**Hand-over note: bench air and vacuum pump, after the visit to the laboratory supplier**

The customer sells filtration ware to water and food laboratories. Their users pull samples through filters by suction, and blow lines and filters clear with pressure. They want one portable, mains-driven pressure/vacuum pump for both jobs, 10,000 a year.

What they need:
- At least 28 L/min of free air, suction to 0.85 bar below atmosphere, and pressure up to 6 bar.
- No oil in the air, and none to top up.
- Suction and pressure each set by hand and read on the pump. The setting must stay put while it runs.
- Hose of 6.35 mm bore on both sides. Supply is 230 V, 60 Hz, through the usual detachable cord with an IEC C13 connector.
- Filters overflow. The pump must survive 25 mL of watery liquid drawn in at once, and the user must see it and empty it without tools. Solvents are excluded.
- Bench space 320 mm wide, 240 mm deep and 310 mm high, without hoses and cord. No more than 8.5 kg, carried in one hand. It must not wander on a smooth bench.
- Rooms up to 40 °C. About 1,000 hours a year for five years, a tenth of that under pressure.
- A 12 mm test finger must not reach moving parts.
- Valves and wearing seals reached with hand tools, without opening the motor.

Factory cost should stay below 120 dollars.

The maker builds small air pumps and has its own casting and moulding shop. It winds no motors, and its deburring drum ruins metal parts thinner than 0.2 mm.

**Design reasoning**

**How much cylinder**

A four-pole motor on 60 Hz turns at about 1,725 rpm, so 28 L/min means 16 cm³ delivered per turn. Dead space, valves and narrow fittings will take about a third of what I sweep. I choose a 60 mm bore and 10 mm stroke: 28.3 cm³ per turn, or 48.8 L/min swept.

For 6 bar of working pressure I set the relief valve at 7.5 bar and size the pressure parts for that. The piston then carries 0.75 MPa × 2,827 mm² = 2.12 kN.

One cylinder can do both jobs, sucking from one side of its head and blowing into the other. Separate suction and pressure cylinders would each need the full swept volume. A second 100 mm tower beside the first takes the width from 284 to 384 mm, against 320 allowed.

A diaphragm would also run dry. With a stroke of about 5 mm it needs roughly 85 mm of effective diameter, and at 6 bar that loads the crank with 3.4 kN where the 60 mm piston gives 1.7 kN. I stay with the piston.

**A piston that rocks**

A guided piston needs a gudgeon pin and a second bearing under the hot crown. The cost aim decides against it: I cast rod and piston as one piece and let the piston rock. The lean is asin(5 / 84.2) = 3.4° each way, small enough for a flexible PTFE cup to follow. The cup's lip is 60.7 mm across, so it presses on the bore. The sleeve is 6061 aluminium, hard anodised, 3.5 mm thick; a separate sleeve takes that coat better than the silicon-rich die-casting alloy would.

The shaft end is 15 mm and the throw 5 mm. A rod bearing of 25 mm bore would leave 12.5 − 5 − 7.5 = 0 mm of eccentric wall. The 6006, with 30 mm bore, leaves 2.5 mm. The eccentric is sintered with its counterweight and locked by an M6 set screw on a flat.

The crank overhangs the front 6203 by 19 mm, centre to centre. Bending there is 2,120 × 19 = 40 Nm, or 84 MPa in the 17 mm shaft. Even doubled for the shoulder's notch, that is easy for C45, which bears some 250 MPa of alternating bending.

The maker winds no motors, so I buy a wound stator and a cage rotor. A complete motor would add its own front bell and a flange, some 25 mm by my estimate, which uses up the 240 mm of depth and pays for another casting. Instead the crank housing carries the front bearing, a rolled steel shell holds the stator, and a rear shield closes it. At 6 bar the air takes about 6 × 101 kPa × 0.48 L/s × (6.9^(1/6) − 1) = 110 W, so a 250 W motor has margin for friction and flow losses.

**Little dead space, and a sleeve that isn't crushed**

Air left above the piston limits the vacuum. At top centre I leave 0.7 mm. Rocking lifts the piston's edge by nearly 0.3 mm on the way, so about 0.4 mm remains. The inlet valve's screw hangs 1.15 mm below the plate and would strike, so the cup retainer has a 1 mm dimple under it, and a peg keeps the dimple in place.

The valves are stainless reeds over 6 mm ports. The drum sets their thickness at 0.2 mm, with no minus tolerance. Over the port the stress is about 1.24 × 0.75 × (3 / 0.2)² = 210 MPa. The price is stiffness, and so some flow.

Four M5 screws at 2 Nm pull about 2 kN each. The discharge chamber, about 3,090 mm² inside its seal, lifts with 2.3 kN, three quarters of it on the right-hand pair: 0.9 kN per screw. If all the preload went through the sleeve, the head would bend over it. So the valve plate has four machined pads that stand 0.05 mm clear of the tower when the plate first touches the sleeve. The screws nip the sleeve by that much, then clamp metal to metal. An O-ring squeezed 22% seals the sleeve, and a shaped silicone seal squeezed 20% parts the head's two chambers.

**Setting, reading and catching water**

Each side gets a gauge, a jar and a needle valve in one body. The vacuum needle bleeds room air in; the pressure needle vents the surplus. Two bought regulators of different kinds would work too, but one zinc casting used twice serves the cost aim. A spring behind each knob loads the thread with about 16 N when shut and 11 N after three turns, to keep vibration from turning it.

The bodies hang beside the head. Each stands 170 mm from jar to gauge, and above the head's 199 mm that would make 369 mm, against 310. The left one sits further out, 124 mm from the centre where the right has 103.5, because its jar has to drop past the electrical box before it swings clear, and I allow 22 mm for that. At 103.5 it would land on the box.

In the clear suction jar a floating ball rises onto a rubber seat and shuts the way to the pump. The water stands about 53 mm deep by then: 8.0 cm² × 5.3 cm, less some 5 mL for cage and ball, is 37 mL. In the pressure jar a felt tube cleans and muffles the air.

**Making it**

At 10,000 a year, die casting in A380 pays for housing, shield, head, valve plate, rod, retainer and pressure jar. Iron would weigh 2.7 times as much. The castings need draft, and machining stock on seats. Handle, fan, guard, box, knobs, float cage and filter holder are moulded. The handle is glass-filled nylon, with aluminium spacers that carry the screw force past the plastic. The box is flame-retardant ABS. The suction jar is polycarbonate, moulded and then threaded on a lathe, which avoids a threaded mould but costs a second operation. Polycarbonate bowls for compressed air are usually rated only to 50 or 60 °C, and the pressure body nears 80 °C, so the pressure jar is die-cast, and threaded the same way. Unscrewed under pressure, a plain jar could also fly off: once the gasket lets go, the air pushes on the full 40 mm of the thread, with 0.75 MPa × 1,257 mm² = 940 N. Four slots milled across its thread therefore let the air out. The gasket lets go within 1.2 turns, with 5 mm of thread still engaged, and the jar comes free only after 4.5. The slots leave 15 mm² open, so the pump's 33 L/min should then hold only about 0.02 bar in the jar. But a full vessel on the hose feeds it through a 3.5 mm hole, 9.6 mm², and at 6 bar would keep some 3 bar in the jar until it has emptied. That needs a non-return valve at the barb or far larger slots, then a test with the pump running and a full vessel on the hose. A silicone grip, 3 mm thick and stretched over the jar, is there against burns. On a jar at 80 °C its outside would still reach about 75 °C, so it needs cooler air as well.

I buy bearings, fasteners, gauges, relief valve, pipe fittings, capacitor, switch and a fused C14 inlet. The stator's common lead runs through its thermal cut-out, so that breaks both windings.

**Order of assembly**

The rod, with bearing, eccentric, cup and retainer, goes down into the housing. The shaft and rotor enter from behind, and the set screw is tightened through a side hole. Stator and shell, wave washer, rear shield and two through bolts follow, then fan, circlip and guard. The sleeve slides over the cup; valve plate, head and handle go on top. Feet, earth leads and box come next, then the regulators, gauges and jars.

**Check against the brief**

- Free air, 28 L/min: to be tested. I estimate 33 before leaks.
- Vacuum, 0.85 bar: to be tested. I estimate 2.9 cm³ of dead space; 2.9 / 31.2 leaves 9% of the air, or 0.92 bar below atmosphere before leaks.
- Pressure, 6 bar: to be tested. Shaft, reeds and head screws are worked out for 7.5; the walls of head, regulator and jar still have to be.
- No oil: met. The cup runs dry and the rod bearing is sealed; the 6203s must be ordered sealed too.
- Setting and reading: a gauge and knob on each side; holding the setting is to be tested. The knob isn't captive and comes out after about eight turns; as pressure could throw it, it must get a stop.
- Hose and supply: met, with barbs 6.4 to 7.8 mm across and a C14 inlet.
- Carry-over, 25 mL: met by calculation, 37 mL; whether spray passes the float is to be tested. The jars unscrew by hand.
- Size: 284 × 215 × 278 mm without the cooler for the pressure air, which must still be shown to fit; three turns of a knob add 3 mm of depth.
- Mass: 7.6 kg estimated, to be weighed; 0.9 kg is left for the cooler. The grip lies over the centre of mass. That the handle bears four times the weight, about 300 N, as IEC 61010-1 asks, isn't shown yet.
- Staying put: four rubber suction feet, to be tested.
- 40 °C: not met at the pressure knob and jar; the rest is to be tested. Near full pressure I expect the knob's ABS close to its 80 °C limit, too hot to turn by hand: IEC 61010-1 allows a plastic knob 70 °C. Before release the air must be cooled between the head and the pressure regulator, which adds cost. How much cooling surface that takes, and where it goes, has still to be worked out; the model lacks this cooler.
- Life: to be tested. The front bearing should last about 4,000 h at an unbroken 6.9 bar, against 500 h asked under pressure. Cup wear is unknown.
- Test finger: met. Guard slots are at most 5.5 mm; the widest opening is the 11 mm set-screw hole.
- Service: access is met; four screws free head, plate and sleeve. A new cup must be hot-formed, so the service bench needs the forming cone.
- Cost: not costed; quotes must settle it before release. The one-piece rod, the shared regulator body and the bought motor core serve it.

Two tolerances need watching. The sleeve's nip depends on three heights held to ±0.02 mm each, and its coating adds about 0.03, so it runs from 0.02 to 0.14 mm; at the top of that range the corners of the head's bridges may yield locally, so they need a larger radius or the heights a closer tolerance. The shell's spigots have 0.08 mm of play, a noticeable share of the motor's 0.35 mm air gap: the stator can sit 0.04 mm off centre, and the sum with all other runout is still to be done.

design.py (build123d, millimetres) builds the pieces and their assembly, and ends with product, the parts list, where each made piece names the folder of its shop programs. Part 1 of 3:

FILE: design.py
"""Oil-free rocking-piston pressure/vacuum pump: 60 bore, 10 stroke, 1725 rpm, 49 L/min swept, 6.9 bar."""

import math
from functools import cache
from typing import NamedTuple

from build123d import *


CUT, KEEP = Mode.SUBTRACT, Mode.INTERSECT
UP, DOWN = (Align.CENTER, Align.CENTER, Align.MIN), (Align.CENTER, Align.CENTER, Align.MAX)
DRAFT, STOCK, LEAD_IN = 1.5, 0.4, 0.5  # usual draft; machining stock on castings; chamfer at a seat
M3, M4, M5, M6, M8_FINE, JAR_THREAD = (3, 0.5), (4, 0.7), (5, 0.8), (6, 1), (8, 1), (40, 1.5)  # diameter, pitch
R18, R14 = (9.728, 0.907), (13.157, 1.337)  # ISO 7-1 pipe threads 1/8 and 1/4; the fittings taper, and are sealed and locked with compound

# Frame: y runs back from the housing's front face, heights count from the shaft
AXIS_Z, SOLE = 80, 64  # shaft above the floor, and above the legs' soles
FOOT_X, FRONT_FOOT_Y, REAR_FOOT_Y = 44.5, 16, 182
BARREL_R, BARREL_END_R, BARREL_L, BARREL_STEP_Y = 63.5, 61.6, 82, 64
ROOM_R, ROOM_END_R, BULKHEAD_Y, BULKHEAD_T = 60, 59, 62, 3
SPIGOT_L, SPIGOT_BORE_R = 4, 57.3
TOWER_W, TOWER_L, TOWER_H, TOWER_WALL_X = 100, 78, 88, 40
CYLINDER_Y = TOWER_L / 2
SCREW_X, SCREW_Y, POST_H = 44.5, 33, 13  # head screws, from the cylinder's axis
LEG_X, LEG_L, LEG_T = 57.5, 31, 5
SNAP_Y, SNAP_Z, SNAP_L, SNAP_H = 23, 42.2, 9.6, 7.2  # windows for the guard's hooks
KEY_HOLE_Y, KEY_HOLE_D = 31, 11
MOUNT_X, MOUNT_Y, MOUNT_Z, MOUNT_R = 66, 58.5, 13, 6  # seats of the electrical box
LOW_MOUNT_Z = -30  # the box's lower seats
EARTH_X, EARTH_YS, EARTH_R = 64, (MOUNT_Y, 45.5), 4.6  # bare pads, one for the inlet's earth and one for the stator's
PAD_X, PAD_Z, PAD_END_Y = 49.5, -46, 62  # pads behind the legs
VENT_YS, VENT_W, VENT_FROM, VENT_TO = (68.5, 75), 4, 8, 41
BOLT_X, BOLT_SEAT = 54, 8
SHELL_R, SHELL_END = 61, 168
SHELL_FRONT_R, STATOR_R, SHELL_REAR_R = 59.2, 59.5, 59.6  # the stator slides in from behind, and is pressed up to the shoulder
FRONT_SPIGOT_R, REAR_SPIGOT_R = SHELL_FRONT_R - 0.04, SHELL_REAR_R - 0.04
SHELL_L = SHELL_END - BARREL_L
SHELL_ROWS, SHELL_HOLE_D, SHELL_ANGLES = (12, 76), 6, [270 + 8.8 * k for k in range(-8, 9)]
LEAD_Y, LEAD_ANGLE, LEAD_D, LEAD_BORE, GROMMET_T = 14, 168, 12, 8, 2  # motor leads
SHIELD_L, SHIELD_WALL, LUG_L, REAR_LEG_X, REAR_LEG_T = 23, 3.1, 9, 55, 8
REAR_VENTS, REAR_VENT_RS = 12, (28, 52)

# Drive
MAIN_BEARING, ROD_BEARING = (17, 40, 12), (30, 55, 13)  # 6203 and 6006: bore, outside, width
FRONT_SEAT_D, ROD_SEAT_D = MAIN_BEARING[1] + 0.04, ROD_BEARING[1] + 0.04  # bonded seats: warm aluminium would let go of a press fit
REAR_SEAT_D, JOURNAL_D = MAIN_BEARING[1] + 0.02, ROD_BEARING[0] + 0.01  # bearing seats H7 (it slides) and k5
FRONT_BEARING_Y, REAR_BEARING_Y, WAVE_H = 52, 174, 1.9
SHAFT_Y, SHAFT_D, CRANK_D, ROTOR_SEAT_D, FLAT_X, FLAT_END_Y = 3.5, 22, 15, 21, 6.5, 32
CLIP_D, CLIP_SLOT, CLIP_T = 14.3, 1.1, 1  # DIN 471 15 x 1
STACK_Y, STACK_L, STACK_LEAD, STATOR_BORE, WINDING_R, WINDING_L = 105, 44, 2, 66, 48, 16
THROW, HUB_R, HUB_L, SET_SCREW_Z = 5, 17, 11, 6
WEIGHT_R, WEIGHT_W, WEIGHT_T = 35.5, 66, 8.5  # balances what orbits and half of what reciprocates
ECCENTRIC_Y = CYLINDER_Y - ROD_BEARING[2] / 2 - HUB_L
FAN_R, FAN_L, FAN_PLAY, FAN_HUB_R, BLADES, BLADE_BACK = 54, 15, 0.3, 19, 10, 2
FAN_BOSS_R, FAN_GRIP, FAN_SLIT_W, FAN_SLIT_L, FAN_CLAMP_W, FAN_CLAMP_T = 9.5, 0.055, 2, 10, 8, 0.8
BLADE_ROWS = [(17, 4.5, 2.6), (55, 14.5, 1.8)]  # radius, half width, thickness along the axis

# Piston, cylinder and valves
BORE, SLEEVE_D, SLEEVE_L, SEAT_Z = 60, 67, 24, 66
BIG_END_R, BIG_END_W, ROD_H, DISH_R, DISH_RECESS = 32.5, 16, 79.2, 29, 1
CUP_D, CUP_HEEL_D, CUP_T, CUP_H, CUP_HOLE, CUP_BEND_R = BORE + 0.7, BORE - 1.8, 1, 5, 44, 1  # only the lip's edge touches the bore
RETAINER_R, RETAINER_T, BEAD_R, BEAD_H = 28.8, 4.1, 25.5, 0.25
DIMPLE_D, DIMPLE_DEPTH, PEG_D, PEG_L = 8, 1, 4, 2
PLATE_H, PLATE_T, PLATE_FLANGE, PLATE_RING_R, PLATE_RIB_W = 6.5, 5, 3.5, 40.7, 12
DECK_Z = SEAT_Z + SLEEVE_L + PLATE_T
SLEEVE_NIP, NIP_BAND, PLATE_PAD_R = 0.05, 0.02, 5.2  # the head screws, at 2 Nm, nip the sleeve and then clamp the plate's four pads on the tower's bare top
PLATE_PAD_Z = TOWER_H + SLEEVE_NIP - DECK_Z
KEY_AT, KEY_D, KEY_L = (-12, -36.8), 3.6, 3
ORING_D, CORD, GROOVE_R, GROOVE_W, GROOVE_DEPTH = 63, 2, 33.2, 2.5, 1.55  # the groove's outer wall grips the ring
SEAL_X, SEAL_Y, SEAL_CORNER, SEAL_W, SEAL_H, SEAL_GROOVE_W, SEAL_DEPTH, SEAL_DRAFT = 46, 35, 11.5, 1.8, 2.5, 2.7, 2, 3  # the groove's width is taken at its floor
REED_T, REED_W, REED_L, KEEPER_T, KEEPER_L, VALVE_PORT_D = 0.2, 9, 20, 0.8, 8, 6
INLET_X, OUTLET_X, INLET_SUNK, OUTLET_SUNK = -12, 15, 1.5, 1.2
POCKET_SLOTS = [(-3, 12, REED_W + 0.2), (12, REED_L, 12)]  # from, to, width: one aims the reed by its root, one lets air round its tip
BACKER_ANGLE, BACKER_R, BACKER_FLAT, BACKER_L = 6, 4, 5, 18

# Head and handle
FLANGE_T, DOME_X, HEAD_H, HEAD_WALL = 5.5, 18.7, 24, 3
PORT_Z, PORT_R, PORT_DRAFT = 13, 10.4, 7
DOME_ARCHES = [((1, 0, 0), 48, 23), ((0, 1, 0), 35, 23.2)]  # axis, radius, top
HANDLE_BOSS_H, HANDLE_BOSS_R, HANDLE_REACH, HANDLE_LEG_T, WASHER_T = 20.5, 5.9, 44, 5.2, 1
SPACER_D, SPACER_BORE, SPACER_HOLE = 8, 5.5, 7.95
HANDLE_LEG_FRONT = [(55, -2), (59, 47), (62.5, 78)]
HANDLE_REAR_EDGE = [(9.5, 0), (9.5, 47), (30, 57.3), (HANDLE_REACH, 57.8)]
GRIP_ROWS = [(-58, 73), (-35, 76), (35, 76), (58, 73)]  # place across, top
GRIP_CELL = 23

# Guard
GUARD_R, GUARD_T, GUARD_RIM_R, GUARD_HUB_R, SPOKES, SPOKE_W = 67.5, 4.5, 60.5, 15, 12, 2.4
RING_RS, RING_W, RING_H = [21 + 6.6 * k for k in range(6)], 2, 3
HOOK_W, HOOK_ROOT_R, HOOK_CATCH, HOOK_L = 6, 58.9, 19.4, 26
TAB = [(21, 60), (21, 71.5), (38, 74.5), (38, 85)]

# Electrical box: x counts from its seat
BOX_Y, BOX_L, BOX_WALL = 28, 162, 2.5
BASE_FRONT_Y = BOX_WALL + 0.8  # leaves room for the gate's stub between the base's edge and the cover
PANEL_T, PANEL_LAP, PANEL_LEAN = 3, 2, 0.01  # the inlet's panel, the depth of its groove in the cover, and its draft
GUSSET_ZS, GUSSET_ROWS = (-56.5, -20), [(-5, 6), (-15, 91), (-37, BOX_L - 12)]
BOX_OUTLINE = [(10, 25.8), (-21.5, 25, 6), (-21.5, 3, 4), (-46, 2.4, 7), (-46, -15, 12), (-52, -30, 25), (-44, -50, 12), (-44, -62.2, 6), (10, -63.4)]
BOX_POSTS = [(-21.5, 48, 14), (-46, 108, -8)]
TOOTHED_T, TAG_T, LOCK_T = 0.5, 0.75, 0.9  # M4 washers and ring tag
PANEL_X, INLET_Z, SWITCH_Z, INLET_CUT, SWITCH_CUT = -23.5, -38, -11, (27.5, 32), (19.4, 13)  # fused IEC 60320 C14 and rocker cut-outs
CAP_D, CAP_L, CAP_AT, CRADLE_YS = 30, 70, (-23, 15, -34), (21, 73)

# Regulators
VACUUM_X, PRESSURE_X = -124, 103.5
CAP_R, CAP_Z, CEILING_Z, THREAD_RELIEF = 23.8, -21, -11.5, 2.5
SIDE_PORT_X, END_PORT_Y, END_PORT_Z, BOSS_R = 19, 28, 2.5, 9.5
GAUGE_TILT, GAUGE_BOSS_H, GAUGE_BOSS_W = 25, 20, 17
GAUGE_R, GAUGE_H, GAUGE_FRONT, GAUGE_DEPTH, DIAL_R, DIAL_DEPTH, POINTER_REST = 28, 42.5, 20.5, 30, 24, 6, 135
NEST_D, NEST_L, NEST_LEAD, RISER_Z, TUBE_Y, TUBE_D, TUBE_WALL, TUBE_L, TUBE_SOCKET = 16, 3.6, 1.5, 11, 13, 5, 0.8, 14, 5
NEEDLE_BORE_L, NEEDLE_SEAT_D, NEEDLE_D, NEEDLE_THREAD, NEEDLE_SHOULDER, NEEDLE_L = 17, 4, 6, (10, 21), 29, 41.5
KNOB_L, KNOB_R, KNOB_TIP_R, KNOB_HUB, FLUTES = 24, 11.7, 10.2, 9, 24
SPRING_D, SPRING_WIRE, SPRING_L, SPRING_FREE = 11.4, 1, 11, 21
JAR_L, JAR_R, JAR_END_R, JAR_WALL, JAR_FLOOR, JAR_NECK = 66, 19.5, 18.6, 3, 3.5, 6.5
JAR_VENTS, JAR_VENT_W, JAR_VENT_X = 4, 4, 18.2  # slots across the pressure jar's thread; their floor's distance from the axis
JAR_GRIP_T, JAR_GRIP_TOP, JAR_GRIP_STRETCH, JAR_GRIP_HOLE = 3, 11, 0.3, 6
GASKET_T, GASKET_SQUEEZED, FILTER_D, FILTER_BORE, FILTER_L, FILTER_SQUEEZED = 1.5, 1.25, 16, 10, 30, 29.2
BALL_D, SEAT_L, SEAT_HOLE, SEAT_FLANGE, CAGE_R, CAGE_FLOOR = 15, 8, 7, 2, 9.9, 1.6
JAR_FOOT = [(13.5, 0), (15, CAGE_FLOOR)]  # centres float cage or filter holder in its jar
GATE_FLAT_X = 13  # a flat on that foot keeps the gate's stub off the jar
FOOT_R, FOOT_NECK_R, FOOT_H, STUD_Z = 17.5, 8, AXIS_Z - SOLE, 13


class Drilled(NamedTuple):
    """A hole with a drill's point; with a pitch, tapped to the depth of thread."""

    at: tuple
    along: tuple
    d: float
    pitch: float
    depth: float
    thread: float = 0

    @property
    def drill(self):
        return round((self.d - self.pitch * (1.25 if (self.d, self.pitch) in (R18, R14) else 1)) * 20) / 20

    @property
    def point(self):
        return self.drill / 2 / math.tan(math.radians(59))

    def solid(self):
        r = self.drill / 2
        mouth = [(self.d / 2, -1), (self.d / 2, self.thread), (r, self.thread)] if self.pitch else [(r, -1)]
        return spun((0, -1), *mouth, (r, self.depth), (0, self.depth + self.point), on=Plane(self.at, z_dir=self.along))


def shape(plane, *corners):
    """A flat outline on a plane, from corners (u, v) or (u, v, radius)."""
    turn = sum(a[0] * b[1] - a[1] * b[0] for a, b in zip(corners, corners[1:] + corners[:1]))
    face = Face(Wire.make_polygon([c[:2] for c in (corners if turn > 0 else corners[::-1])]))
    for u, v, radius in (c for c in corners if len(c) > 2):
        face = face.fillet_2d(radius, [face.vertices().sort_by_distance((u, v, 0))[0]])
    return plane * face


def oblong(u0, v0, u1, v1, *radius):
    return [(u, v, *radius) for u, v in ((u0, v0), (u1, v0), (u1, v1), (u0, v1))]


def mirrored(*corners):
    return [*corners, *((-u, *rest) for u, *rest in corners[::-1])]


def spun(*corners, on=Plane.XY):
    """A round body from corners (radius, height) about a plane's normal."""
    return on * Solid.revolve(shape(Plane.XZ, *corners), 360, Axis.Z)


def cone(r0, r1, z0, z1, on=Plane.XY):
    return spun((0, z0), (r0, z0), (r1, z1), (0, z1), on=on)


def ring(inner, outer, z0, z1, on=Plane.XY):
    return spun(*oblong(inner, z0, outer, z1), on=on)


def facing(at, normal):
    return Plane(at, z_dir=normal)


def cored(at, along, d, depth):
    """A cast hole with its draft."""
    return cone(d / 2, d / 2 - depth / 30, 0, depth, facing(at, along))


AXIAL = Plane.ZX  # its normal runs back along the shaft
SIDES = (1, -1)
CORNERS = [(sx * SCREW_X, sy * SCREW_Y) for sy in (-1, 1) for sx in (-1, 1)]


# Housing and motor

def crank_room():
    boss = MAIN_BEARING[1] / 2 + 4
    lip = FRONT_BEARING_Y - 2.5
    return spun((0, -1), (ROOM_R, -1), (ROOM_END_R, BULKHEAD_Y, 1.5), (boss + 0.5, BULKHEAD_Y, 1.5), (boss, lip, 1), (16, lip), (15.8, FRONT_BEARING_Y + STOCK), (0, FRONT_BEARING_Y + STOCK), on=AXIAL)


@cache
def motor_room():
    seat, back, end = MAIN_BEARING[1] / 2, BULKHEAD_Y + BULKHEAD_T, BARREL_L + SPIGOT_L
    with BuildPart() as room:
        add(spun((0, FRONT_BEARING_Y + STOCK), (seat - 0.7, FRONT_BEARING_Y + STOCK), (seat - 0.3, back - 1.2), (seat + LEAD_IN, back), (SPIGOT_BORE_R - 0.5, back, 1.5), (SPIGOT_BORE_R, end + 1), (0, end + 1), on=AXIAL))
        for side in SIDES:  # bosses of the through bolts
            extrude(shape(Plane.XZ.offset(1 - back), *oblong(side * (BOLT_X - 5.5), -5.5, side * 70, 5.5, 5)), -(end - back + 3), taper=1, mode=CUT)
        for k in range(6):  # cooling air passes the bulkhead
            add(Rot(0, 30 + 60 * k, 0) * Pos(41, 0, 0) * cone(11, 11.4, BULKHEAD_Y, back + 1, AXIAL))
    return room.part


def tower_room():
    x = TOWER_WALL_X - 2.7
    return Solid.extrude_taper(-shape(Plane.XY.offset(TOWER_H + 1), *oblong(-x, 2.7, x, TOWER_L - 2.7, 3)), (0, 0, -45), 1)


@cache
def housing_casting():
    top, half = TOWER_H + STOCK, TOWER_W / 2
    with BuildPart() as housing:
        # tower, with a notch for the guard's tab
        extrude(shape(Plane.XZ, *mirrored((half, top), (half, 62), (half + 3.5, 31))), -TOWER_L)
        add(tower_room(), mode=CUT)
        extrude(shape(Plane.XZ.offset(1), *mirrored((35.5, top + 1), (35, 77, 2))), -8, mode=CUT)
        # front legs
        extrude(shape(Plane.XZ, *mirrored((0.1, -SOLE - 1), (LEG_X, -SOLE - 0.3), (BARREL_R - 0.3, -4))), -LEG_L - 1)
        for side in SIDES:
            extrude(shape(Plane.XY, (0, LEG_L + 1), (side * 70, LEG_L - 0.3), (side * 70, LEG_L + 2), (0, LEG_L + 2)), -70, mode=CUT)
            extrude(shape(Plane.YZ.offset(side * 66), *oblong(2.5, LEG_T - SOLE - 0.3, LEG_L - 2.5, 5, 2)), -side * 39.5, taper=1, mode=CUT)
            # the tower's flanks are hollowed under its rim and screw posts
            flank, under = Plane.YZ.offset(side * (half + 4)), TOWER_H - POST_H
            depth = -side * (half + 4 - TOWER_WALL_X)
            extrude(shape(flank, (2.4, 25, 1), (BULKHEAD_Y, 25, 1), (BULKHEAD_Y, TOWER_H - 4, 1.5), (11.5, TOWER_H - 4, 1.5), (11.5, under, 1), (2.4, under, 1)), depth, taper=DRAFT, mode=CUT)
            extrude(shape(flank, *oblong(BULKHEAD_Y + 3, 25, TOWER_L - 2.4, under, 1)), depth, taper=DRAFT, mode=CUT)
            for y, w in ((CYLINDER_Y, 7), (BULKHEAD_Y - 1, 8)):
                wall = TOWER_WALL_X - 0.5
                extrude(shape(Plane.XY.offset(44), (side * wall, y - w), (side * (wall + 3), y - w + 3.5), (side * (wall + 3), min(y + w - 3.5, BULKHEAD_Y + 1)), (side * wall, min(y + w, BULKHEAD_Y + 1))), TOWER_H - 47)
        # ribs that carry the sleeve
        for x in (-22, -8, 8, 22):
            reach = math.sqrt((BORE / 2 + 0.8) ** 2 - (abs(x) - 2) ** 2)
            for y0, y1 in ((1, CYLINDER_Y - reach), (CYLINDER_Y + reach, TOWER_L - 1)):
                extrude(shape(Plane.XY.offset(54), *oblong(x - 2.3, y0, x + 2.3, y1, 1)), SEAT_Z + 4 - 54, taper=DRAFT)
        # barrel and side bosses
        step = [(BARREL_R - 0.8, BARREL_STEP_Y), (BARREL_END_R + 0.2, BARREL_STEP_Y + 0.5)]
        add(spun((0, 0), (BARREL_R, 0), *step, (BARREL_END_R, BARREL_L), (FRONT_SPIGOT_R + 0.5, BARREL_L), (FRONT_SPIGOT_R + 0.3, BARREL_L + SPIGOT_L), (0, BARREL_L + SPIGOT_L), on=AXIAL))
        for side in SIDES:
            add(cone(MOUNT_R + 0.6, MOUNT_R, 55, MOUNT_X, facing((0, MOUNT_Y, MOUNT_Z), (side, 0, 0))))
            extrude(shape(Plane.YZ.offset(side * 39), *oblong(LEG_L - 1, PAD_Z, PAD_END_Y, PAD_Z + 11, 2)), side * (PAD_X - 39), taper=2)
        add(cone(MOUNT_R + 0.5, MOUNT_R, 48, MOUNT_X, facing((0, MOUNT_Y, LOW_MOUNT_Z), (-1, 0, 0))))
        add(cored((-MOUNT_X, MOUNT_Y, LOW_MOUNT_Z), (1, 0, 0), 3, 9), mode=CUT)
        add(cone(7.8, 7.3, 58, BARREL_R + 1, facing((0, KEY_HOLE_Y, 0), (1, 0, 0))))
        add([cone(EARTH_R + 0.4, EARTH_R, 58, EARTH_X + STOCK, facing((0, y, 0), (-1, 0, 0))) for y in EARTH_YS])
        add([crank_room(), motor_room()], mode=CUT)
        extrude(shape(Plane.XY.offset(SEAT_Z + 5), *oblong(-35, CYLINDER_Y - 19, 35, CYLINDER_Y + 19, 3)), -30, taper=1, mode=CUT)  # way in for the rod
        for side in SIDES:
            for up in SIDES:
                for y in VENT_YS:
                    vent = shape(Plane.YZ.offset(side * 63), *oblong(y - VENT_W / 2 - 0.3, up * VENT_FROM, y + VENT_W / 2 + 0.3, up * VENT_TO, VENT_W / 2))
                    extrude(vent, -side * 27, taper=DRAFT, mode=CUT)
                window = oblong(SNAP_Y - SNAP_L / 2, up * SNAP_Z - SNAP_H / 2, SNAP_Y + SNAP_L / 2, up * SNAP_Z + SNAP_H / 2, 3.2)
                extrude(shape(Plane.YZ.offset(side * 52), *window), -side * 15, taper=DRAFT, mode=CUT)
            add([cored((side * BOLT_X, y, 0), (0, way, 0), 3.6, 10.5) for y, way in ((BULKHEAD_Y, 1), (BARREL_L + SPIGOT_L, -1))], mode=CUT)
        add([cored((x, CYLINDER_Y + y, top), (0, 0, -1), 3.6, 10.5) for x, y in CORNERS], mode=CUT)
    return housing.part


POST_HOLES = [Drilled((x, CYLINDER_Y + y, TOWER_H), (0, 0, -1), *M5, POST_H + 4, POST_H + 2) for x, y in CORNERS]
BOLT_HOLES = [Drilled((side * BOLT_X, BARREL_L + SPIGOT_L, 0), (0, -1, 0), *M5, 15, 12) for side in SIDES]
FRONT_FOOT_HOLES = [Drilled((side * FOOT_X, FRONT_FOOT_Y, -SOLE), (0, 0, 1), *M5, 9, 7) for side in SIDES]
SIDE_HOLES = [
    *[Drilled((side * MOUNT_X, MOUNT_Y, MOUNT_Z), (-side, 0, 0), *M4, 13, 11) for side in SIDES],
    Drilled((EARTH_X, MOUNT_Y, 0), (-1, 0, 0), *M4, 9, 7),
    *[Drilled((-EARTH_X, y, 0), (1, 0, 0), *M4, 9, 7) for y in EARTH_YS],
    Drilled((-MOUNT_X, MOUNT_Y, LOW_MOUNT_Z), (1, 0, 0), *M4, 10.5, 9),
    Drilled((BARREL_R + 1, KEY_HOLE_Y, 0), (-1, 0, 0), KEY_HOLE_D, 0, 7),
]

def make_housing():
    with BuildPart() as housing:
        add(housing_casting())
        extrude(shape(Plane.XZ.offset(1), *oblong(-70, -SOLE, 70, TOWER_H)), -100, mode=KEEP)
        add(Pos(0, CYLINDER_Y) * cone(SLEEVE_D / 2 + 0.1, SLEEVE_D / 2 + 0.1, SEAT_Z, TOWER_H - 12), mode=CUT)
        add(cone(FRONT_SEAT_D / 2, FRONT_SEAT_D / 2, FRONT_BEARING_Y, BARREL_L, AXIAL), mode=CUT)
        add(ring(FRONT_SPIGOT_R, BARREL_R, BARREL_L, BARREL_L + 9, AXIAL), mode=CUT)
        add([cone(EARTH_R + 0.4, EARTH_R + 0.4, EARTH_X, MOUNT_X, facing((0, y, 0), (-1, 0, 0))) for y in EARTH_YS], mode=CUT)  # machined, and masked from the paint
        add([h.solid() for h in POST_HOLES + BOLT_HOLES + FRONT_FOOT_HOLES + SIDE_HOLES], mode=CUT)
    return housing.part


SHIELD_FLOOR = REAR_BEARING_Y + MAIN_BEARING[2] + WAVE_H - SHELL_END
SHIELD_HOLES = [Drilled((side * BOLT_X, BOLT_SEAT - 4, 0), (0, 1, 0), 5.5, 0, 6) for side in SIDES]
REAR_FOOT_HOLES = [Drilled((side * FOOT_X, REAR_FOOT_Y - SHELL_END, -SOLE), (0, 0, 1), *M5, 12, 10) for side in SIDES]

LUG_HOLES = [Drilled((side * MOUNT_X, LUG_L / 2, MOUNT_Z), (-side, 0, 0), *M4, 14, 12) for side in SIDES] + [Drilled((-MOUNT_X, LUG_L / 2, LOW_MOUNT_Z), (1, 0, 0), *M4, 10.5, 9)]


@cache
def shield_room():
    seat, boss_y, floor = MAIN_BEARING[1] / 2, REAR_BEARING_Y - SHELL_END - 1, SHIELD_L - SHIELD_WALL
    bore = [(seat + LEAD_IN, boss_y), (seat - 0.3, boss_y + 1.2), (seat - 0.7, SHIELD_FLOOR - STOCK), (0, SHIELD_FLOOR - STOCK)]
    with BuildPart() as room:
        add(spun((0, -5), (SPIGOT_BORE_R, -5), (SPIGOT_BORE_R - 1, floor, 3), (seat + 4.5, floor, 1.5), (seat + 3.8, boss_y), *bore, on=AXIAL))
        for side in SIDES:
            extrude(shape(Plane.XZ.offset(-SHIELD_L), *oblong(side * (BOLT_X - 9), -9, side * 75, 9, 8.5)), SHIELD_L - BOLT_SEAT + 4, taper=2, mode=CUT)
    return room.part


@cache
def shield_casting():
    with BuildPart() as shield:
        add(spun((0, -SPIGOT_L), (REAR_SPIGOT_R + 0.3, -SPIGOT_L), (REAR_SPIGOT_R + 0.5, 0), (SHELL_R + 0.5, 0), (SHELL_R - 1.5, SHIELD_L, 5), (0, SHIELD_L), on=AXIAL))
        extrude(shape(Plane.XZ, *mirrored((REAR_LEG_X, -SOLE - 0.7), (REAR_LEG_X, REAR_LEG_T - SOLE - 2), (45, -36))), -4, taper=DRAFT)
        for side in SIDES:
            toe = [(side * REAR_LEG_X, REAR_LEG_T - SOLE - 2), (side * (REAR_LEG_X - 2), REAR_LEG_T - SOLE)]
            extrude(shape(Plane.XZ, (side * 35, -SOLE - 0.7), (side * REAR_LEG_X, -SOLE - 0.7), *toe, (side * 35, REAR_LEG_T - SOLE)), -SHIELD_L, taper=1)
            extrude(shape(Plane.XZ, *oblong(side * 55, MOUNT_Z - MOUNT_R, side * MOUNT_X, MOUNT_Z + MOUNT_R, 2)), -LUG_L, taper=1)
            extrude(shape(Plane.XZ.offset(-SHIELD_L), *oblong(side * (BOLT_X - 6), -6, side * 75, 6, 5.5)), SHIELD_L - BOLT_SEAT, taper=2, mode=CUT)
        extrude(shape(Plane.XZ, *oblong(-MOUNT_X, LOW_MOUNT_Z - 5.5, -45, LOW_MOUNT_Z + 5.5, 2)), -LUG_L, taper=1)
        add(shield_room(), mode=CUT)
        with BuildSketch(Plane.XZ.offset(-SHIELD_L)):  # the air that has cooled the stator leaves here
            with PolarLocations(sum(REAR_VENT_RS) / 2, REAR_VENTS, 180 / REAR_VENTS):
                SlotOverall(REAR_VENT_RS[1] - REAR_VENT_RS[0], VENT_W + 0.5)
        extrude(amount=SHIELD_WALL + 0.5, taper=5, mode=CUT)
    return shield.part


def make_rear_shield():
    with BuildPart() as shield:
        add(shield_casting())
        split(bisect_by=Plane.XY.offset(-SOLE))
        add(cone(REAR_SEAT_D / 2, REAR_SEAT_D / 2, 0, SHIELD_FLOOR, AXIAL), mode=CUT)  # seat of bearing 6203
        add(ring(REAR_SPIGOT_R, BARREL_R, -9, 0, AXIAL), mode=CUT)
        add([h.solid() for h in SHIELD_HOLES + REAR_FOOT_HOLES + LUG_HOLES], mode=CUT)
    return shield.part


SHELL_HOLES = [(y, a, SHELL_HOLE_D) for y in SHELL_ROWS for a in SHELL_ANGLES] + [(LEAD_Y, LEAD_ANGLE, LEAD_D)]
SHOULDER_Y = STACK_Y - BARREL_L
SHELL_BORE = [
    (SHELL_FRONT_R + LEAD_IN, 0), (SHELL_FRONT_R, LEAD_IN), (SHELL_FRONT_R, SHOULDER_Y - 0.25),
    (STATOR_R, SHOULDER_Y), (STATOR_R, SHOULDER_Y + STACK_L),
    (SHELL_REAR_R, SHOULDER_Y + STACK_L + STACK_LEAD), (SHELL_REAR_R, SHELL_L - LEAD_IN), (SHELL_REAR_R + LEAD_IN, SHELL_L),
]


def make_motor_shell():
    with BuildPart() as shell:
        add(spun((SHELL_R, 0), *SHELL_BORE, (SHELL_R, SHELL_L), on=AXIAL))
        add([Pos(0, y) * Rot(0, -a, 0) * cone(d / 2, d / 2, SHELL_R - 5, SHELL_R + 1, Plane.YZ) for y, a, d in SHELL_HOLES], mode=CUT)
    return shell.part


SHAFT_STEPS = [  # diameter, end: crank, bearing, the rotor's shoulder, its seat, the length that it slides over, bearing
    (CRANK_D - 0.02, CYLINDER_Y + ROD_BEARING[2] / 2 - SHAFT_Y),
    (MAIN_BEARING[0] + 0.01, FRONT_BEARING_Y + MAIN_BEARING[2] - SHAFT_Y),
    (SHAFT_D, STACK_Y - SHAFT_Y),
    (ROTOR_SEAT_D, STACK_Y + STACK_L - SHAFT_Y),
    (ROTOR_SEAT_D - 0.2, REAR_BEARING_Y - SHAFT_Y),
    (MAIN_BEARING[0] + 0.01, REAR_BEARING_Y + MAIN_BEARING[2] - SHAFT_Y),
]
CLIP_Z = ECCENTRIC_Y - FAN_L - FAN_PLAY - SHAFT_Y


def make_shaft():
    with BuildPart() as shaft:
        for (d, end), start in zip(SHAFT_STEPS, [0] + [end for _, end in SHAFT_STEPS]):
            add(cone(d / 2, d / 2, start, end))
        (seat, end), (relief, _) = SHAFT_STEPS[3:5]
        add(cone(seat / 2, relief / 2, end, end + STACK_LEAD))
        ends = shaft.edges().filter_by(GeomType.CIRCLE).group_by(Axis.Z)
        chamfer(ends[0] + ends[-1], LEAD_IN)
        add(ring(CLIP_D / 2, CRANK_D, CLIP_Z - CLIP_SLOT, CLIP_Z), mode=CUT)
        extrude(shape(Plane.XY, *oblong(FLAT_X, -9, 9, 9)), FLAT_END_Y - SHAFT_Y, mode=CUT)
    return shaft.part


def eccentric_levels(stock=0.0):
    """Outlines of journal, hub and counterweight, each with its height."""
    with BuildSketch() as journal:
        with Locations((0, THROW)):
            Circle(JOURNAL_D / 2 + stock)
    with BuildSketch() as hub:
        SlotCenterPoint((0, THROW / 2), (0, THROW), 2 * HUB_R)
    with BuildSketch() as weight:
        Circle(WEIGHT_R)
        add(shape(Plane.XY, *oblong(-WEIGHT_W / 2, -40, WEIGHT_W / 2, -4)), mode=KEEP)
        fillet(weight.vertices(), 2)
        add(hub.sketch)
    return [(journal.sketch, HUB_L + ROD_BEARING[2]), (hub.sketch, HUB_L), (weight.sketch, WEIGHT_T)]


SET_SCREW_HOLE = Drilled((HUB_R, 0, SET_SCREW_Z), (-1, 0, 0), *M6, 15, 13)


def make_eccentric():
    with BuildPart() as eccentric:
        for outline, height in eccentric_levels():
            extrude(outline, height)
        Hole(CRANK_D / 2)
        add(SET_SCREW_HOLE.solid(), mode=CUT)
    return eccentric.part


def make_fan():
    with BuildPart() as fan:
        loft([shape(Plane.YZ.offset(r), (-w, BLADE_BACK), (w, FAN_L - t), (w, FAN_L), (-w, BLADE_BACK + t)) for r, w, t in BLADE_ROWS], ruled=True)
        Cylinder(FAN_R, 3 * FAN_L, mode=KEEP)
        blade = fan.part
        with PolarLocations(0, BLADES - 1, 360 / BLADES, 360 - 360 / BLADES):
            add(blade)
        add(cone(FAN_HUB_R, FAN_HUB_R - 0.2, BLADE_BACK, FAN_L))
        add(cone(FAN_HUB_R - 2, FAN_HUB_R - 2.3, 0, FAN_L - 2), mode=CUT)
        add([cone(FAN_BOSS_R, FAN_BOSS_R, 0, FAN_CLAMP_W), cone(FAN_BOSS_R, FAN_BOSS_R + 0.15, FAN_CLAMP_W, FAN_L)])  # straight under the clamp
        with BuildSketch(Plane.XY.offset(FAN_L / 2)):  # tight on the shaft and its flat
            Circle(CRANK_D / 2 - FAN_GRIP)
            add(shape(Plane.XY, *oblong(FLAT_X - FAN_GRIP + 0.01, -9, 9, 9)), mode=CUT)
        extrude(amount=FAN_L / 2, both=True, taper=-0.55, mode=CUT)
        extrude(shape(Plane.XY, *oblong(-FAN_SLIT_W / 2, -12, FAN_SLIT_W / 2, 12)), FAN_SLIT_L, taper=1, mode=CUT)  # lets the clamp close the boss
    return fan.part


def make_guard():
    with BuildSketch(Plane.XY.offset(GUARD_T)) as window:
        Circle(GUARD_RIM_R)
        Circle(GUARD_HUB_R, mode=CUT)
        half = math.pi / SPOKES
        apex = SPOKE_W / 2 / math.sin(half)
        add(shape(Plane.XY, (apex, 0), (apex + 80, -80 * math.tan(half)), (apex + 80, 80 * math.tan(half))), mode=KEEP)
        fillet(window.vertices(), 1.2)
    with BuildPart() as hook:
        extrude(shape(Plane.XZ, (56.2, 1), (HOOK_ROOT_R, 1), (HOOK_ROOT_R + 0.4, -HOOK_CATCH), (ROOM_R + 0.5, -HOOK_CATCH), (ROOM_R + 0.45, -HOOK_CATCH - 1.5), (58.7, -HOOK_L), (57.4, -HOOK_L)), HOOK_W, both=True)
        extrude(shape(Plane.YZ, *mirrored((HOOK_W / 2, 1), (HOOK_W / 2 - 0.6, -HOOK_L))), 70, mode=KEEP)
    with BuildPart() as guard:
        add(cone(GUARD_R, GUARD_R - 0.2, 0, GUARD_T))
        extrude(shape(Plane.XY, *oblong(-80, -SOLE, 80, 90)), GUARD_T, taper=2, mode=KEEP)
        with BuildPart(mode=CUT):  # the rim is a channel
            add(ring(GUARD_RIM_R + 2, GUARD_R - 2, 0, GUARD_T - 2))
            split(bisect_by=Plane.ZX.offset(2 - SOLE))
        add(ring(5.9, GUARD_HUB_R - 2, 0, GUARD_T - 2), mode=CUT)
        opening = extrude(window.sketch, -GUARD_T, taper=2, mode=Mode.PRIVATE)
        with PolarLocations(0, SPOKES, 180 / SPOKES):
            add(opening, mode=CUT)
        add([ring(r - RING_W / 2, r + RING_W / 2, -RING_H / 2, RING_H / 2) for r in RING_RS])
        add(cone(3.7, 3.9, 0, GUARD_T), mode=CUT)
        for k in range(4):  # each hook hangs from a bridge behind a gap in the rim
            turn = Rot(0, 0, 45 + 90 * k)
            extrude(turn * shape(Plane.XY, *oblong(RING_RS[-1] + 0.5, -7.5, GUARD_RIM_R + 1.2, 7.5, 1)), GUARD_T, taper=2)
            extrude(turn * shape(Plane.XY.offset(GUARD_T), *oblong(HOOK_ROOT_R - 0.1, -HOOK_W / 2 - 1, 75, HOOK_W / 2 + 1)), -GUARD_T, taper=2, mode=CUT)
            add(turn * hook.part)
        with BuildSketch() as tab:
            add(shape(Plane.XY, *mirrored(*TAB)))
            Circle(GUARD_R - 1, mode=CUT)
        extrude(amount=2)
        extrude(shape(Plane.XY, *oblong(-4.5, GUARD_R - 1, 4.5, TAB[-1][1])), 2.6)
        for x in (-20, -12, 12, 20):
            rim = math.sqrt(GUARD_R**2 - x * x)
            extrude(shape(Plane.YZ.offset(x), (rim - 1.2, 1.5), (rim + 5, 1.5), (rim, GUARD_T), (rim - 1.2, GUARD_T)), 0.9, both=True)
    return guard.part


# Piston, cylinder and valves

ROD_HOLE = Drilled((0, ROD_H - DISH_RECESS, 0), (0, -1, 0), *M6, 15, 12.5)


@cache
def rod_casting():
    half, seat, lip = BIG_END_W / 2, ROD_BEARING[1] / 2, STOCK - ROD_BEARING[2] / 2
    with BuildPart() as rod:
        extrude(shape(Plane.XY, *mirrored((22, 20), (8.5, 42, 20), (7.5, ROD_H - 3))), 5.5, taper=2)
        extrude(shape(Plane.XY.offset(5.5), *mirrored((13.5, 27), (4.8, 41.5, 20), (4.3, ROD_H - 19.5, 2))), -3.8, taper=5, mode=CUT)
        add(cone(BIG_END_R, BIG_END_R - 0.3, 0, half))
        mirror(about=Plane.XY)
        top = ROD_H + STOCK
        add(spun((0, ROD_H - 7), (6, ROD_H - 7), (DISH_R, ROD_H - 3.2, 1), (DISH_R, top), (CUP_HOLE / 2 - 0.3, top), (CUP_HOLE / 2 - 0.5, top - DISH_RECESS), (0, top - DISH_RECESS), on=AXIAL))
        add(spun((0, -half), (seat - 2.8, -half), (seat - 3, lip), (seat - 0.7, lip), (seat - 0.3, half - 1.2), (seat + LEAD_IN, half), (0, half)), mode=CUT)
        add(cored((0, top - DISH_RECESS, 0), ROD_HOLE.along, 4.4, 14), mode=CUT)
        add(cored((INLET_X, top - DISH_RECESS, 0), ROD_HOLE.along, PEG_D + 0.5, PEG_L + 1), mode=CUT)  # for the retainer's peg
    return rod.part


def make_rod():
    with BuildPart() as rod:
        add(rod_casting())
        split(bisect_by=AXIAL.offset(ROD_H), keep=Keep.BOTTOM)
        add(cone(CUP_HOLE / 2, CUP_HOLE / 2, ROD_H - DISH_RECESS, ROD_H, AXIAL), mode=CUT)
        add(cone(ROD_SEAT_D / 2, ROD_SEAT_D / 2, -ROD_BEARING[2] / 2, BIG_END_W), mode=CUT)
        add(ROD_HOLE.solid(), mode=CUT)
    return rod.part


def make_cup():  # a flat ring, hot-formed round the retainer: its memory keeps the lip against the bore as it wears
    heel, edge = CUP_HEEL_D / 2, CUP_D / 2
    with BuildPart() as cup:
        add(spun((CUP_HOLE / 2, 0), (heel, 0, CUP_BEND_R + CUP_T), (edge, CUP_H), (edge - CUP_T, CUP_H), (heel - 0.85 * CUP_T, CUP_T, CUP_BEND_R), (CUP_HOLE / 2, CUP_T)))
    return cup.part


def make_retainer():  # its spigot is screwed down on the rod, and its bead bites into the cup
    spigot, foot = CUP_HOLE / 2 - 0.15, -CUP_T - DISH_RECESS
    bead = [(BEAD_R - 0.7, 0), (BEAD_R, -BEAD_H), (BEAD_R + 0.7, 0)]
    with BuildPart() as retainer:
        add(spun((3.3, foot), (spigot - 0.1, foot), (spigot, 0), *bead, (CUP_HEEL_D / 2 - CUP_T, 0, CUP_BEND_R), (RETAINER_R, RETAINER_T), (6.72, RETAINER_T), (3.2, RETAINER_T - 3.52)))
        with Locations((INLET_X, 0)):  # the peg keeps the dimple under the inlet valve's screw
            add(cone(DIMPLE_D / 2 - 0.3, DIMPLE_D / 2, RETAINER_T - DIMPLE_DEPTH, RETAINER_T), mode=CUT)
            add(cone(PEG_D / 2 - 0.1, PEG_D / 2, foot - PEG_L, foot))
    return retainer.part


def make_sleeve():
    with BuildPart() as sleeve:
        add(spun((BORE / 2 + 0.6, 0), (SLEEVE_D / 2, 0), (SLEEVE_D / 2, SLEEVE_L), (BORE / 2, SLEEVE_L), (BORE / 2, 2)))
    return sleeve.part


def chamber(side, inset, radius, z=0.0):
    """One half of the head seal's centre line, drawn in by inset."""
    x, y, corner = SEAL_X - inset, SEAL_Y - inset, SEAL_CORNER - 0.586 * inset
    return shape(Plane.XY.offset(z), *[(side * u, v, radius) for u, v in ((inset, -y), (x - corner, -y), (x, corner - y), (x, y - corner), (x - corner, y), (inset, y))])


def seal_track(width):
    with BuildSketch() as track:
        x, y, corner = SEAL_X + width / 2, SEAL_Y + width / 2, SEAL_CORNER + 0.586 * width / 2
        add(shape(Plane.XY, *mirrored(*[(u, v, 4 + width / 2) for u, v in ((x - corner, -y), (x, corner - y), (x, y - corner), (x - corner, y))])))
        add([chamber(side, width / 2, 4 - width / 2) for side in SIDES], mode=CUT)
    return track.sketch


def make_head_seal():
    with BuildPart() as seal:
        extrude(seal_track(SEAL_W), SEAL_H)
        fillet(seal.edges().group_by(Axis.Z)[0] + seal.edges().group_by(Axis.Z)[-1], 0.5)
    return seal.part


PLATE_HOLES = [
    *[Drilled((x, y, 0), (0, 0, -1), 5.5, 0, PLATE_H + 1) for x, y in CORNERS],
    *[Drilled((x, y, 0), (0, 0, -1), VALVE_PORT_D, 0, PLATE_T + 1) for x, y in ((INLET_X, REED_L), (OUTLET_X, -REED_L))],
    *[Drilled((x, 0, 0), (0, 0, -1), *M3, PLATE_T + 2.5, PLATE_T + 1.5) for x in (INLET_X, OUTLET_X)],
]
RECESS_R = SLEEVE_D / 2 + 0.1
INLET_SEAT = Pos(INLET_X, 0, INLET_SUNK - PLATE_T) * Rot(0, 0, 90) * Rot(180, 0, 0)  # each reed points along its seat's x
OUTLET_SEAT = Pos(OUTLET_X, 0, -OUTLET_SUNK) * Rot(0, 0, -90)


@cache
def plate_casting():
    under = Plane.XY.offset(-PLATE_H)
    with BuildPart() as plate:
        with BuildSketch(Plane.XY.offset(STOCK)):
            RectangleRounded(TOWER_W, TOWER_L, 4.5)
        extrude(amount=-PLATE_H - STOCK, taper=DRAFT)
        with BuildSketch(under):  # air leaves the tower between four feet
            RectangleRounded(TOWER_W + 10, 2 * SCREW_Y - 11, 1)
            RectangleRounded(2 * SCREW_X - 11, TOWER_L + 10, 1)
        extrude(amount=PLATE_H - PLATE_FLANGE, taper=3, mode=CUT)
        with BuildSketch(under):  # ribs tie each foot to the ring, under the seal's groove
            for x, y in CORNERS:
                SlotCenterPoint((0.8 * x, 0.8 * y), (0.95 * x, 0.95 * y), PLATE_RIB_W)
        extrude(amount=PLATE_H - 1, taper=-3)
        add(cone(PLATE_RING_R - 0.3, PLATE_RING_R, -PLATE_H, STOCK))
        add([Pos(x, y) * cone(PLATE_PAD_R - 0.1, PLATE_PAD_R, PLATE_PAD_Z - STOCK, -PLATE_H) for x, y in CORNERS])
        add(Pos(KEY_AT) * cone(KEY_D / 2 - 0.2, KEY_D / 2, -PLATE_H - KEY_L, -PLATE_H))  # enters the tower's notch, so that the plate fits one way round only
        add(cone(RECESS_R - 0.2, RECESS_R - 0.3, -PLATE_H, -PLATE_T - STOCK), mode=CUT)
        with BuildPart(mode=CUT) as groove:  # for the head seal
            floor = Plane.XY.offset(-SEAL_DEPTH)
            extrude(floor * seal_track(SEAL_GROOVE_W), SEAL_DEPTH + STOCK)
            draft(groove.faces().filter_by(lambda f: abs(f.normal_at().Z) < 0.5), floor, -SEAL_DRAFT)
    return plate.part

def make_valve_plate():
    with BuildPart() as plate:
        add(plate_casting())
        split(bisect_by=Plane.XY, keep=Keep.BOTTOM)
        add(cone(RECESS_R, RECESS_R, -PLATE_H, -PLATE_T), mode=CUT)
        add([Pos(x, y) * cone(PLATE_PAD_R, PLATE_PAD_R, PLATE_PAD_Z - STOCK, PLATE_PAD_Z) for x, y in CORNERS], mode=CUT)  # faced in one set-up with the sleeve's seat
        add(ring(GROOVE_R - GROOVE_W, GROOVE_R, -PLATE_H, GROOVE_DEPTH - PLATE_T), mode=CUT)  # for O-ring 63 x 2
        for seat in (INLET_SEAT, OUTLET_SEAT):
            with BuildSketch(Plane(seat)):
                for start, end, width in POCKET_SLOTS:
                    SlotCenterPoint(((start + end) / 2, 0), (end, 0), width)
            extrude(amount=INLET_SUNK, mode=CUT)
        add([h.solid() for h in PLATE_HOLES], mode=CUT)
    return plate.part


def valve_outline(end, radius):
    """Corners of reed, keeper or backer; the screw is at the origin."""
    return [(-KEEPER_L / 2, -REED_W / 2, 1.5), (end, -REED_W / 2, radius), (end, REED_W / 2, radius), (-KEEPER_L / 2, REED_W / 2, 1.5)]


REED, KEEPER, VALVE_HOLE_D = valve_outline(REED_L + REED_W / 2, 4), valve_outline(KEEPER_L / 2, 1.5), 3.2


def valve_strip(outline, thickness):
    with BuildPart() as strip:
        extrude(shape(Plane.XY, *outline), thickness)
        Hole(VALVE_HOLE_D / 2)
    return strip.part


def make_reed():
    return valve_strip(REED, REED_T)


def make_keeper():
    return valve_strip(KEEPER, KEEPER_T)


def make_backer():  # limits the outlet reed's lift
    hinge = Axis((BACKER_FLAT, 0, KEEPER_T + BACKER_R), (0, -1, 0))
    with BuildPart() as backer:
        add(valve_strip(valve_outline(BACKER_FLAT + BACKER_L, 4), KEEPER_T))
        tongue = backer.part.split(Plane.YZ.offset(BACKER_FLAT))
        split(bisect_by=Plane.YZ.offset(BACKER_FLAT), keep=Keep.BOTTOM)
        revolve(backer.faces().sort_by(Axis.X)[-1], hinge, BACKER_ANGLE)
        add(tongue.rotate(hinge, BACKER_ANGLE))
    return backer.part


# Head and handle

HEAD_PORTS = [((side * TOWER_W / 2, 0, PORT_Z), (-side, 0, 0)) for side in SIDES] + [((side * DOME_X, end * TOWER_L / 2, PORT_Z), (0, -end, 0)) for end in SIDES for side in SIDES]

OPEN_PORTS = 3  # intake, discharge and relief valve; the others stay blind
HEAD_TAPS = [Drilled(at, along, *R14, 15, 12) for at, along in HEAD_PORTS[:OPEN_PORTS]]
HEAD_HOLES = [Drilled((x, y, 0), (0, 0, 1), 5.5, 0, FLANGE_T + 1) for x, y in CORNERS]


def dome(inset):
    """Two arches that cross, and meet in a ridge from the crown to each corner screw."""
    long, short = (cone(r - inset, r - inset, -50, 50, facing((DOME_X, 0, top - r), axis)) for axis, r, top in DOME_ARCHES)
    return long & short


def port_boss(at, along):
    plane, lean = Plane((at[0], at[1], 0), Vector(0, 0, 1).cross(Vector(along)), along), math.radians(PORT_DRAFT)
    flank = [(PORT_R / math.cos(lean) + (PORT_Z + STOCK) * math.tan(lean), -STOCK), (PORT_R * math.cos(lean), PORT_Z + PORT_R * math.sin(lean))]
    with BuildPart() as boss:
        with BuildSketch(plane):
            with Locations((0, PORT_Z)):
                Circle(PORT_R)
            add(shape(Plane.XY, *mirrored(*flank)))
        extrude(amount=(Vector(at) - Vector(DOME_X, 0, PORT_Z)).length - 3)
        fillet([e for e in boss.faces().sort_by(Axis(at, along))[0].edges() if e.center().Z > 0], 1.2)
    return boss.part


@cache
def head_casting():
    right = [(at, along) for at, along in HEAD_PORTS if at[0] > 0]
    with BuildPart() as room:
        extrude(chamber(1, HEAD_WALL, 4, -1), HEAD_H, taper=4)
        add(dome(HEAD_WALL), mode=KEEP)
        extrude(shape(Plane.XZ, (-1, -2), (5.8, -2), (8.6, HEAD_H), (-1, HEAD_H)), TOWER_L, both=True, mode=CUT)
        for at, along in right:  # metal round each port
            plan = Plane((at[0], at[1], HEAD_H), along, (0, 0, 1))
            extrude(shape(plan, *oblong(-5, -9.8, 13.5, 9.8, 3)), -HEAD_H - 2, taper=2, mode=CUT)
        add(Pos(DOME_X, 0) * cone(9, 10, HEAD_H - 7, HEAD_H), mode=CUT)
    bosses = Part() + [port_boss(at, along) for at, along in right]
    with BuildPart() as head:
        add(dome(0))
        extrude(shape(Plane.XY, *oblong(2.8, 0.1 - TOWER_L / 2, TOWER_W / 2 - 0.1, TOWER_L / 2 - 0.1, 4)), HEAD_H, taper=7, mode=KEEP)
        add([Pos(SCREW_X, y) * cone(6.5, 8.6, 0, HEAD_H) for y in (-SCREW_Y, SCREW_Y)], mode=CUT)
        fillet(head.edges(Select.NEW).filter_by_position(Axis.Z, FLANGE_T, HEAD_H), 1.2)
        add(bosses)
        valleys = head.edges(Select.NEW)  # blended between crown and flange
        add(Pos(DOME_X, 0) * cone(9.8, 9.8, 15, HEAD_H), mode=CUT)
        split(bisect_by=Plane.XY.offset(FLANGE_T - 0.1))
        fillet([e for e in head.edges() if FLANGE_T < e.center().Z and any(v.distance_to(e @ 0.5) < 0.01 for v in valleys)], 1.5)
        add(bosses)
        add(Pos(DOME_X, 0) * spun((0, 15), (10.9, 15), (10.3, HEAD_H, 1), (0, HEAD_H)))
        add(Pos(DOME_X, 0) * spun((0, HEAD_H - 4), (6.3, HEAD_H - 4, 1), (6.6, HEAD_H - 0.7), (7.3, HEAD_H), (0, HEAD_H)), mode=CUT)
        mirror(about=Plane.YZ)
        for y in (-15, 15):  # bridges between the domes
            extrude(shape(Plane.YZ, (y - 4, 1), (y + 4, 1), (y + 2.5, 19, 2), (y - 2.5, 19, 2)), 7.5, both=True)
        extrude(shape(Plane.XY.offset(-STOCK), *oblong(-TOWER_W / 2, -TOWER_L / 2, TOWER_W / 2, TOWER_L / 2, 4.5)), FLANGE_T + STOCK, taper=2)
        add([room.part, room.part.mirror(Plane.YZ)], mode=CUT)
        for k, (at, along) in enumerate(HEAD_PORTS):
            mouth = [(5.6, -1), (5.1, 10.5), (0, 10.5)] if k < OPEN_PORTS else [(8.2, -1), (6.7, 0.5), (6.4, 5.5), (4.8, 6), (4.5, 10.5), (0, 10.5)]
            add(spun((0, -1), *mouth, on=facing(at, along)), mode=CUT)
    return head.part


def make_head():
    with BuildPart() as head:
        add(head_casting())
        split(bisect_by=Plane.XY)
        add([h.solid() for h in HEAD_TAPS + HEAD_HOLES], mode=CUT)
    return head.part


def handle_hole():
    return cone(SPACER_HOLE / 2, SPACER_HOLE / 2, 0, HANDLE_BOSS_H + 0.1)


def make_handle():
    rear, bottom = HANDLE_REAR_EDGE, HANDLE_REAR_EDGE[3][1]
    back = Plane.XZ.offset(-HANDLE_REACH)
    with BuildPart() as handle:
        extrude(shape(back, *HANDLE_LEG_FRONT, *[(x - HANDLE_LEG_T, z) for x, z in HANDLE_LEG_FRONT[::-1]]), HANDLE_REACH + 10, taper=0.6)
        side = shape(Plane.YZ, rear[0], (*rear[1], 15), rear[2], rear[3], (HANDLE_REACH, 74.3), (24, 73.3, 5), (-7.5, 49, 22), (-3, 0))
        extrude(side, 70, mode=KEEP)
        fillet([e for f in handle.faces() if f.normal_at().Y < -0.03 and abs(f.normal_at().X) < 0.01 and f.center().Z > 1 for e in f.edges() if abs(e.tangent_at(0.5).X) < 0.5], 1.3)
        # screw boss, with a guard behind the screw's head
        inner, outer = SCREW_X - HANDLE_BOSS_R, HANDLE_LEG_FRONT[0][0] - 1.6
        with BuildPart():
            extrude(shape(Plane.XY, (inner + 0.1, -HANDLE_BOSS_R, 5.6), (SCREW_X + 1.2, -HANDLE_BOSS_R), (outer - 0.3, -3), (outer, rear[0][0]), (inner - 0.1, rear[0][0])), HANDLE_BOSS_H + 1)
            split(bisect_by=facing((0, 1.5, HANDLE_BOSS_H), (0, 0.01, -1)))
        extrude(shape(Plane.XZ.offset(-rear[0][0]), *oblong(inner - 0.1, HANDLE_BOSS_H - 4, outer + 1, 36, 1.5)), 3.6, taper=DRAFT)
        add(Pos(SCREW_X, 0) * handle_hole(), mode=CUT)
        for x, depth in ((inner + 2.4, 3.2), (SCREW_X + 5.8, 10)):  # cored from behind
            extrude(shape(Plane.XZ.offset(-rear[0][0]), *oblong(x, 2.5, outer - 1, HANDLE_BOSS_H - 2.5, 0.8)), depth, taper=1, mode=CUT)
        mirror(about=Plane.YZ)
        nose = Vector(rear[2]) - (Vector(rear[3]) - Vector(rear[2])).normalized() * 6
        loft([shape(Plane.YZ.offset(x), (nose.X, nose.Y, 5.5), rear[3], (HANDLE_REACH, top), (nose.X, top - 1.5, 7.5)) for x, top in GRIP_ROWS], ruled=True)
        for x in range(-2 * GRIP_CELL, 3 * GRIP_CELL, GRIP_CELL):  # the grip is cored from behind
            half, top = GRIP_CELL / 2 - 1, 70.5 if abs(x) > GRIP_CELL else 72.5
            extrude(shape(back, *oblong(x - half, bottom + 3, x + half, top, 2.5)), 15.5, taper=2, mode=CUT)
    return handle.part


def make_handle_spacer():  # knurled and pressed into the handle; it carries the screw's force to the head, past the plastic
    with BuildPart() as spacer:
        add(ring(SPACER_BORE / 2, SPACER_D / 2, 0, HANDLE_BOSS_H))
    return spacer.part


def foot_body():
    return spun((0, 5), (6, 4.6), (FOOT_R - 1, 0), (FOOT_R, 0), (FOOT_R, 0.8), (FOOT_NECK_R, 8), (FOOT_NECK_R, FOOT_H), (0, FOOT_H))


def make_foot():
    with BuildPart() as foot:
        add(foot_body())
        add(STUD_PLACE * make_stud(), mode=CUT)
    return foot.part


STUD_PLACE = Pos(0, 0, STUD_Z) * Rot(180, 0, 0)


# Electrical box

@cache
def box_body(inset):
    """The cover's outside, drawn in by inset; it runs on past the seat and the rear end."""
    with BuildPart() as body:
        with BuildSketch(Plane.XZ.offset(5)):
            add(shape(Plane.XY, *BOX_OUTLINE))
            if inset:
                offset(amount=-inset)
        extrude(amount=-BOX_L - 15)
        split(bisect_by=facing((0, inset, 0), (0.02, 1, 0)))
        if inset < 3.5:
            fillet(body.faces().sort_by(Axis.Y)[0].edges(), max(3.5 - inset, 1))
    return body.part


def cradle(y, root, tip):
    x, _, z = CAP_AT
    with BuildPart() as rib:
        extrude(shape(Plane.YZ.offset(root), *oblong(y - 1, z - 12, y + 1, z + 12)), tip - root, taper=0.7)
        add(cone(CAP_D / 2 + 0.05, CAP_D / 2 + 0.05, -5, 5, facing((x, y, z), (0, 1, 0))), mode=CUT)
    return rib.part


PANEL = Plane((PANEL_X, BOX_L, 0), (-1, PANEL_LEAN, 0), (PANEL_LEAN, 1, 0))  # its outer face
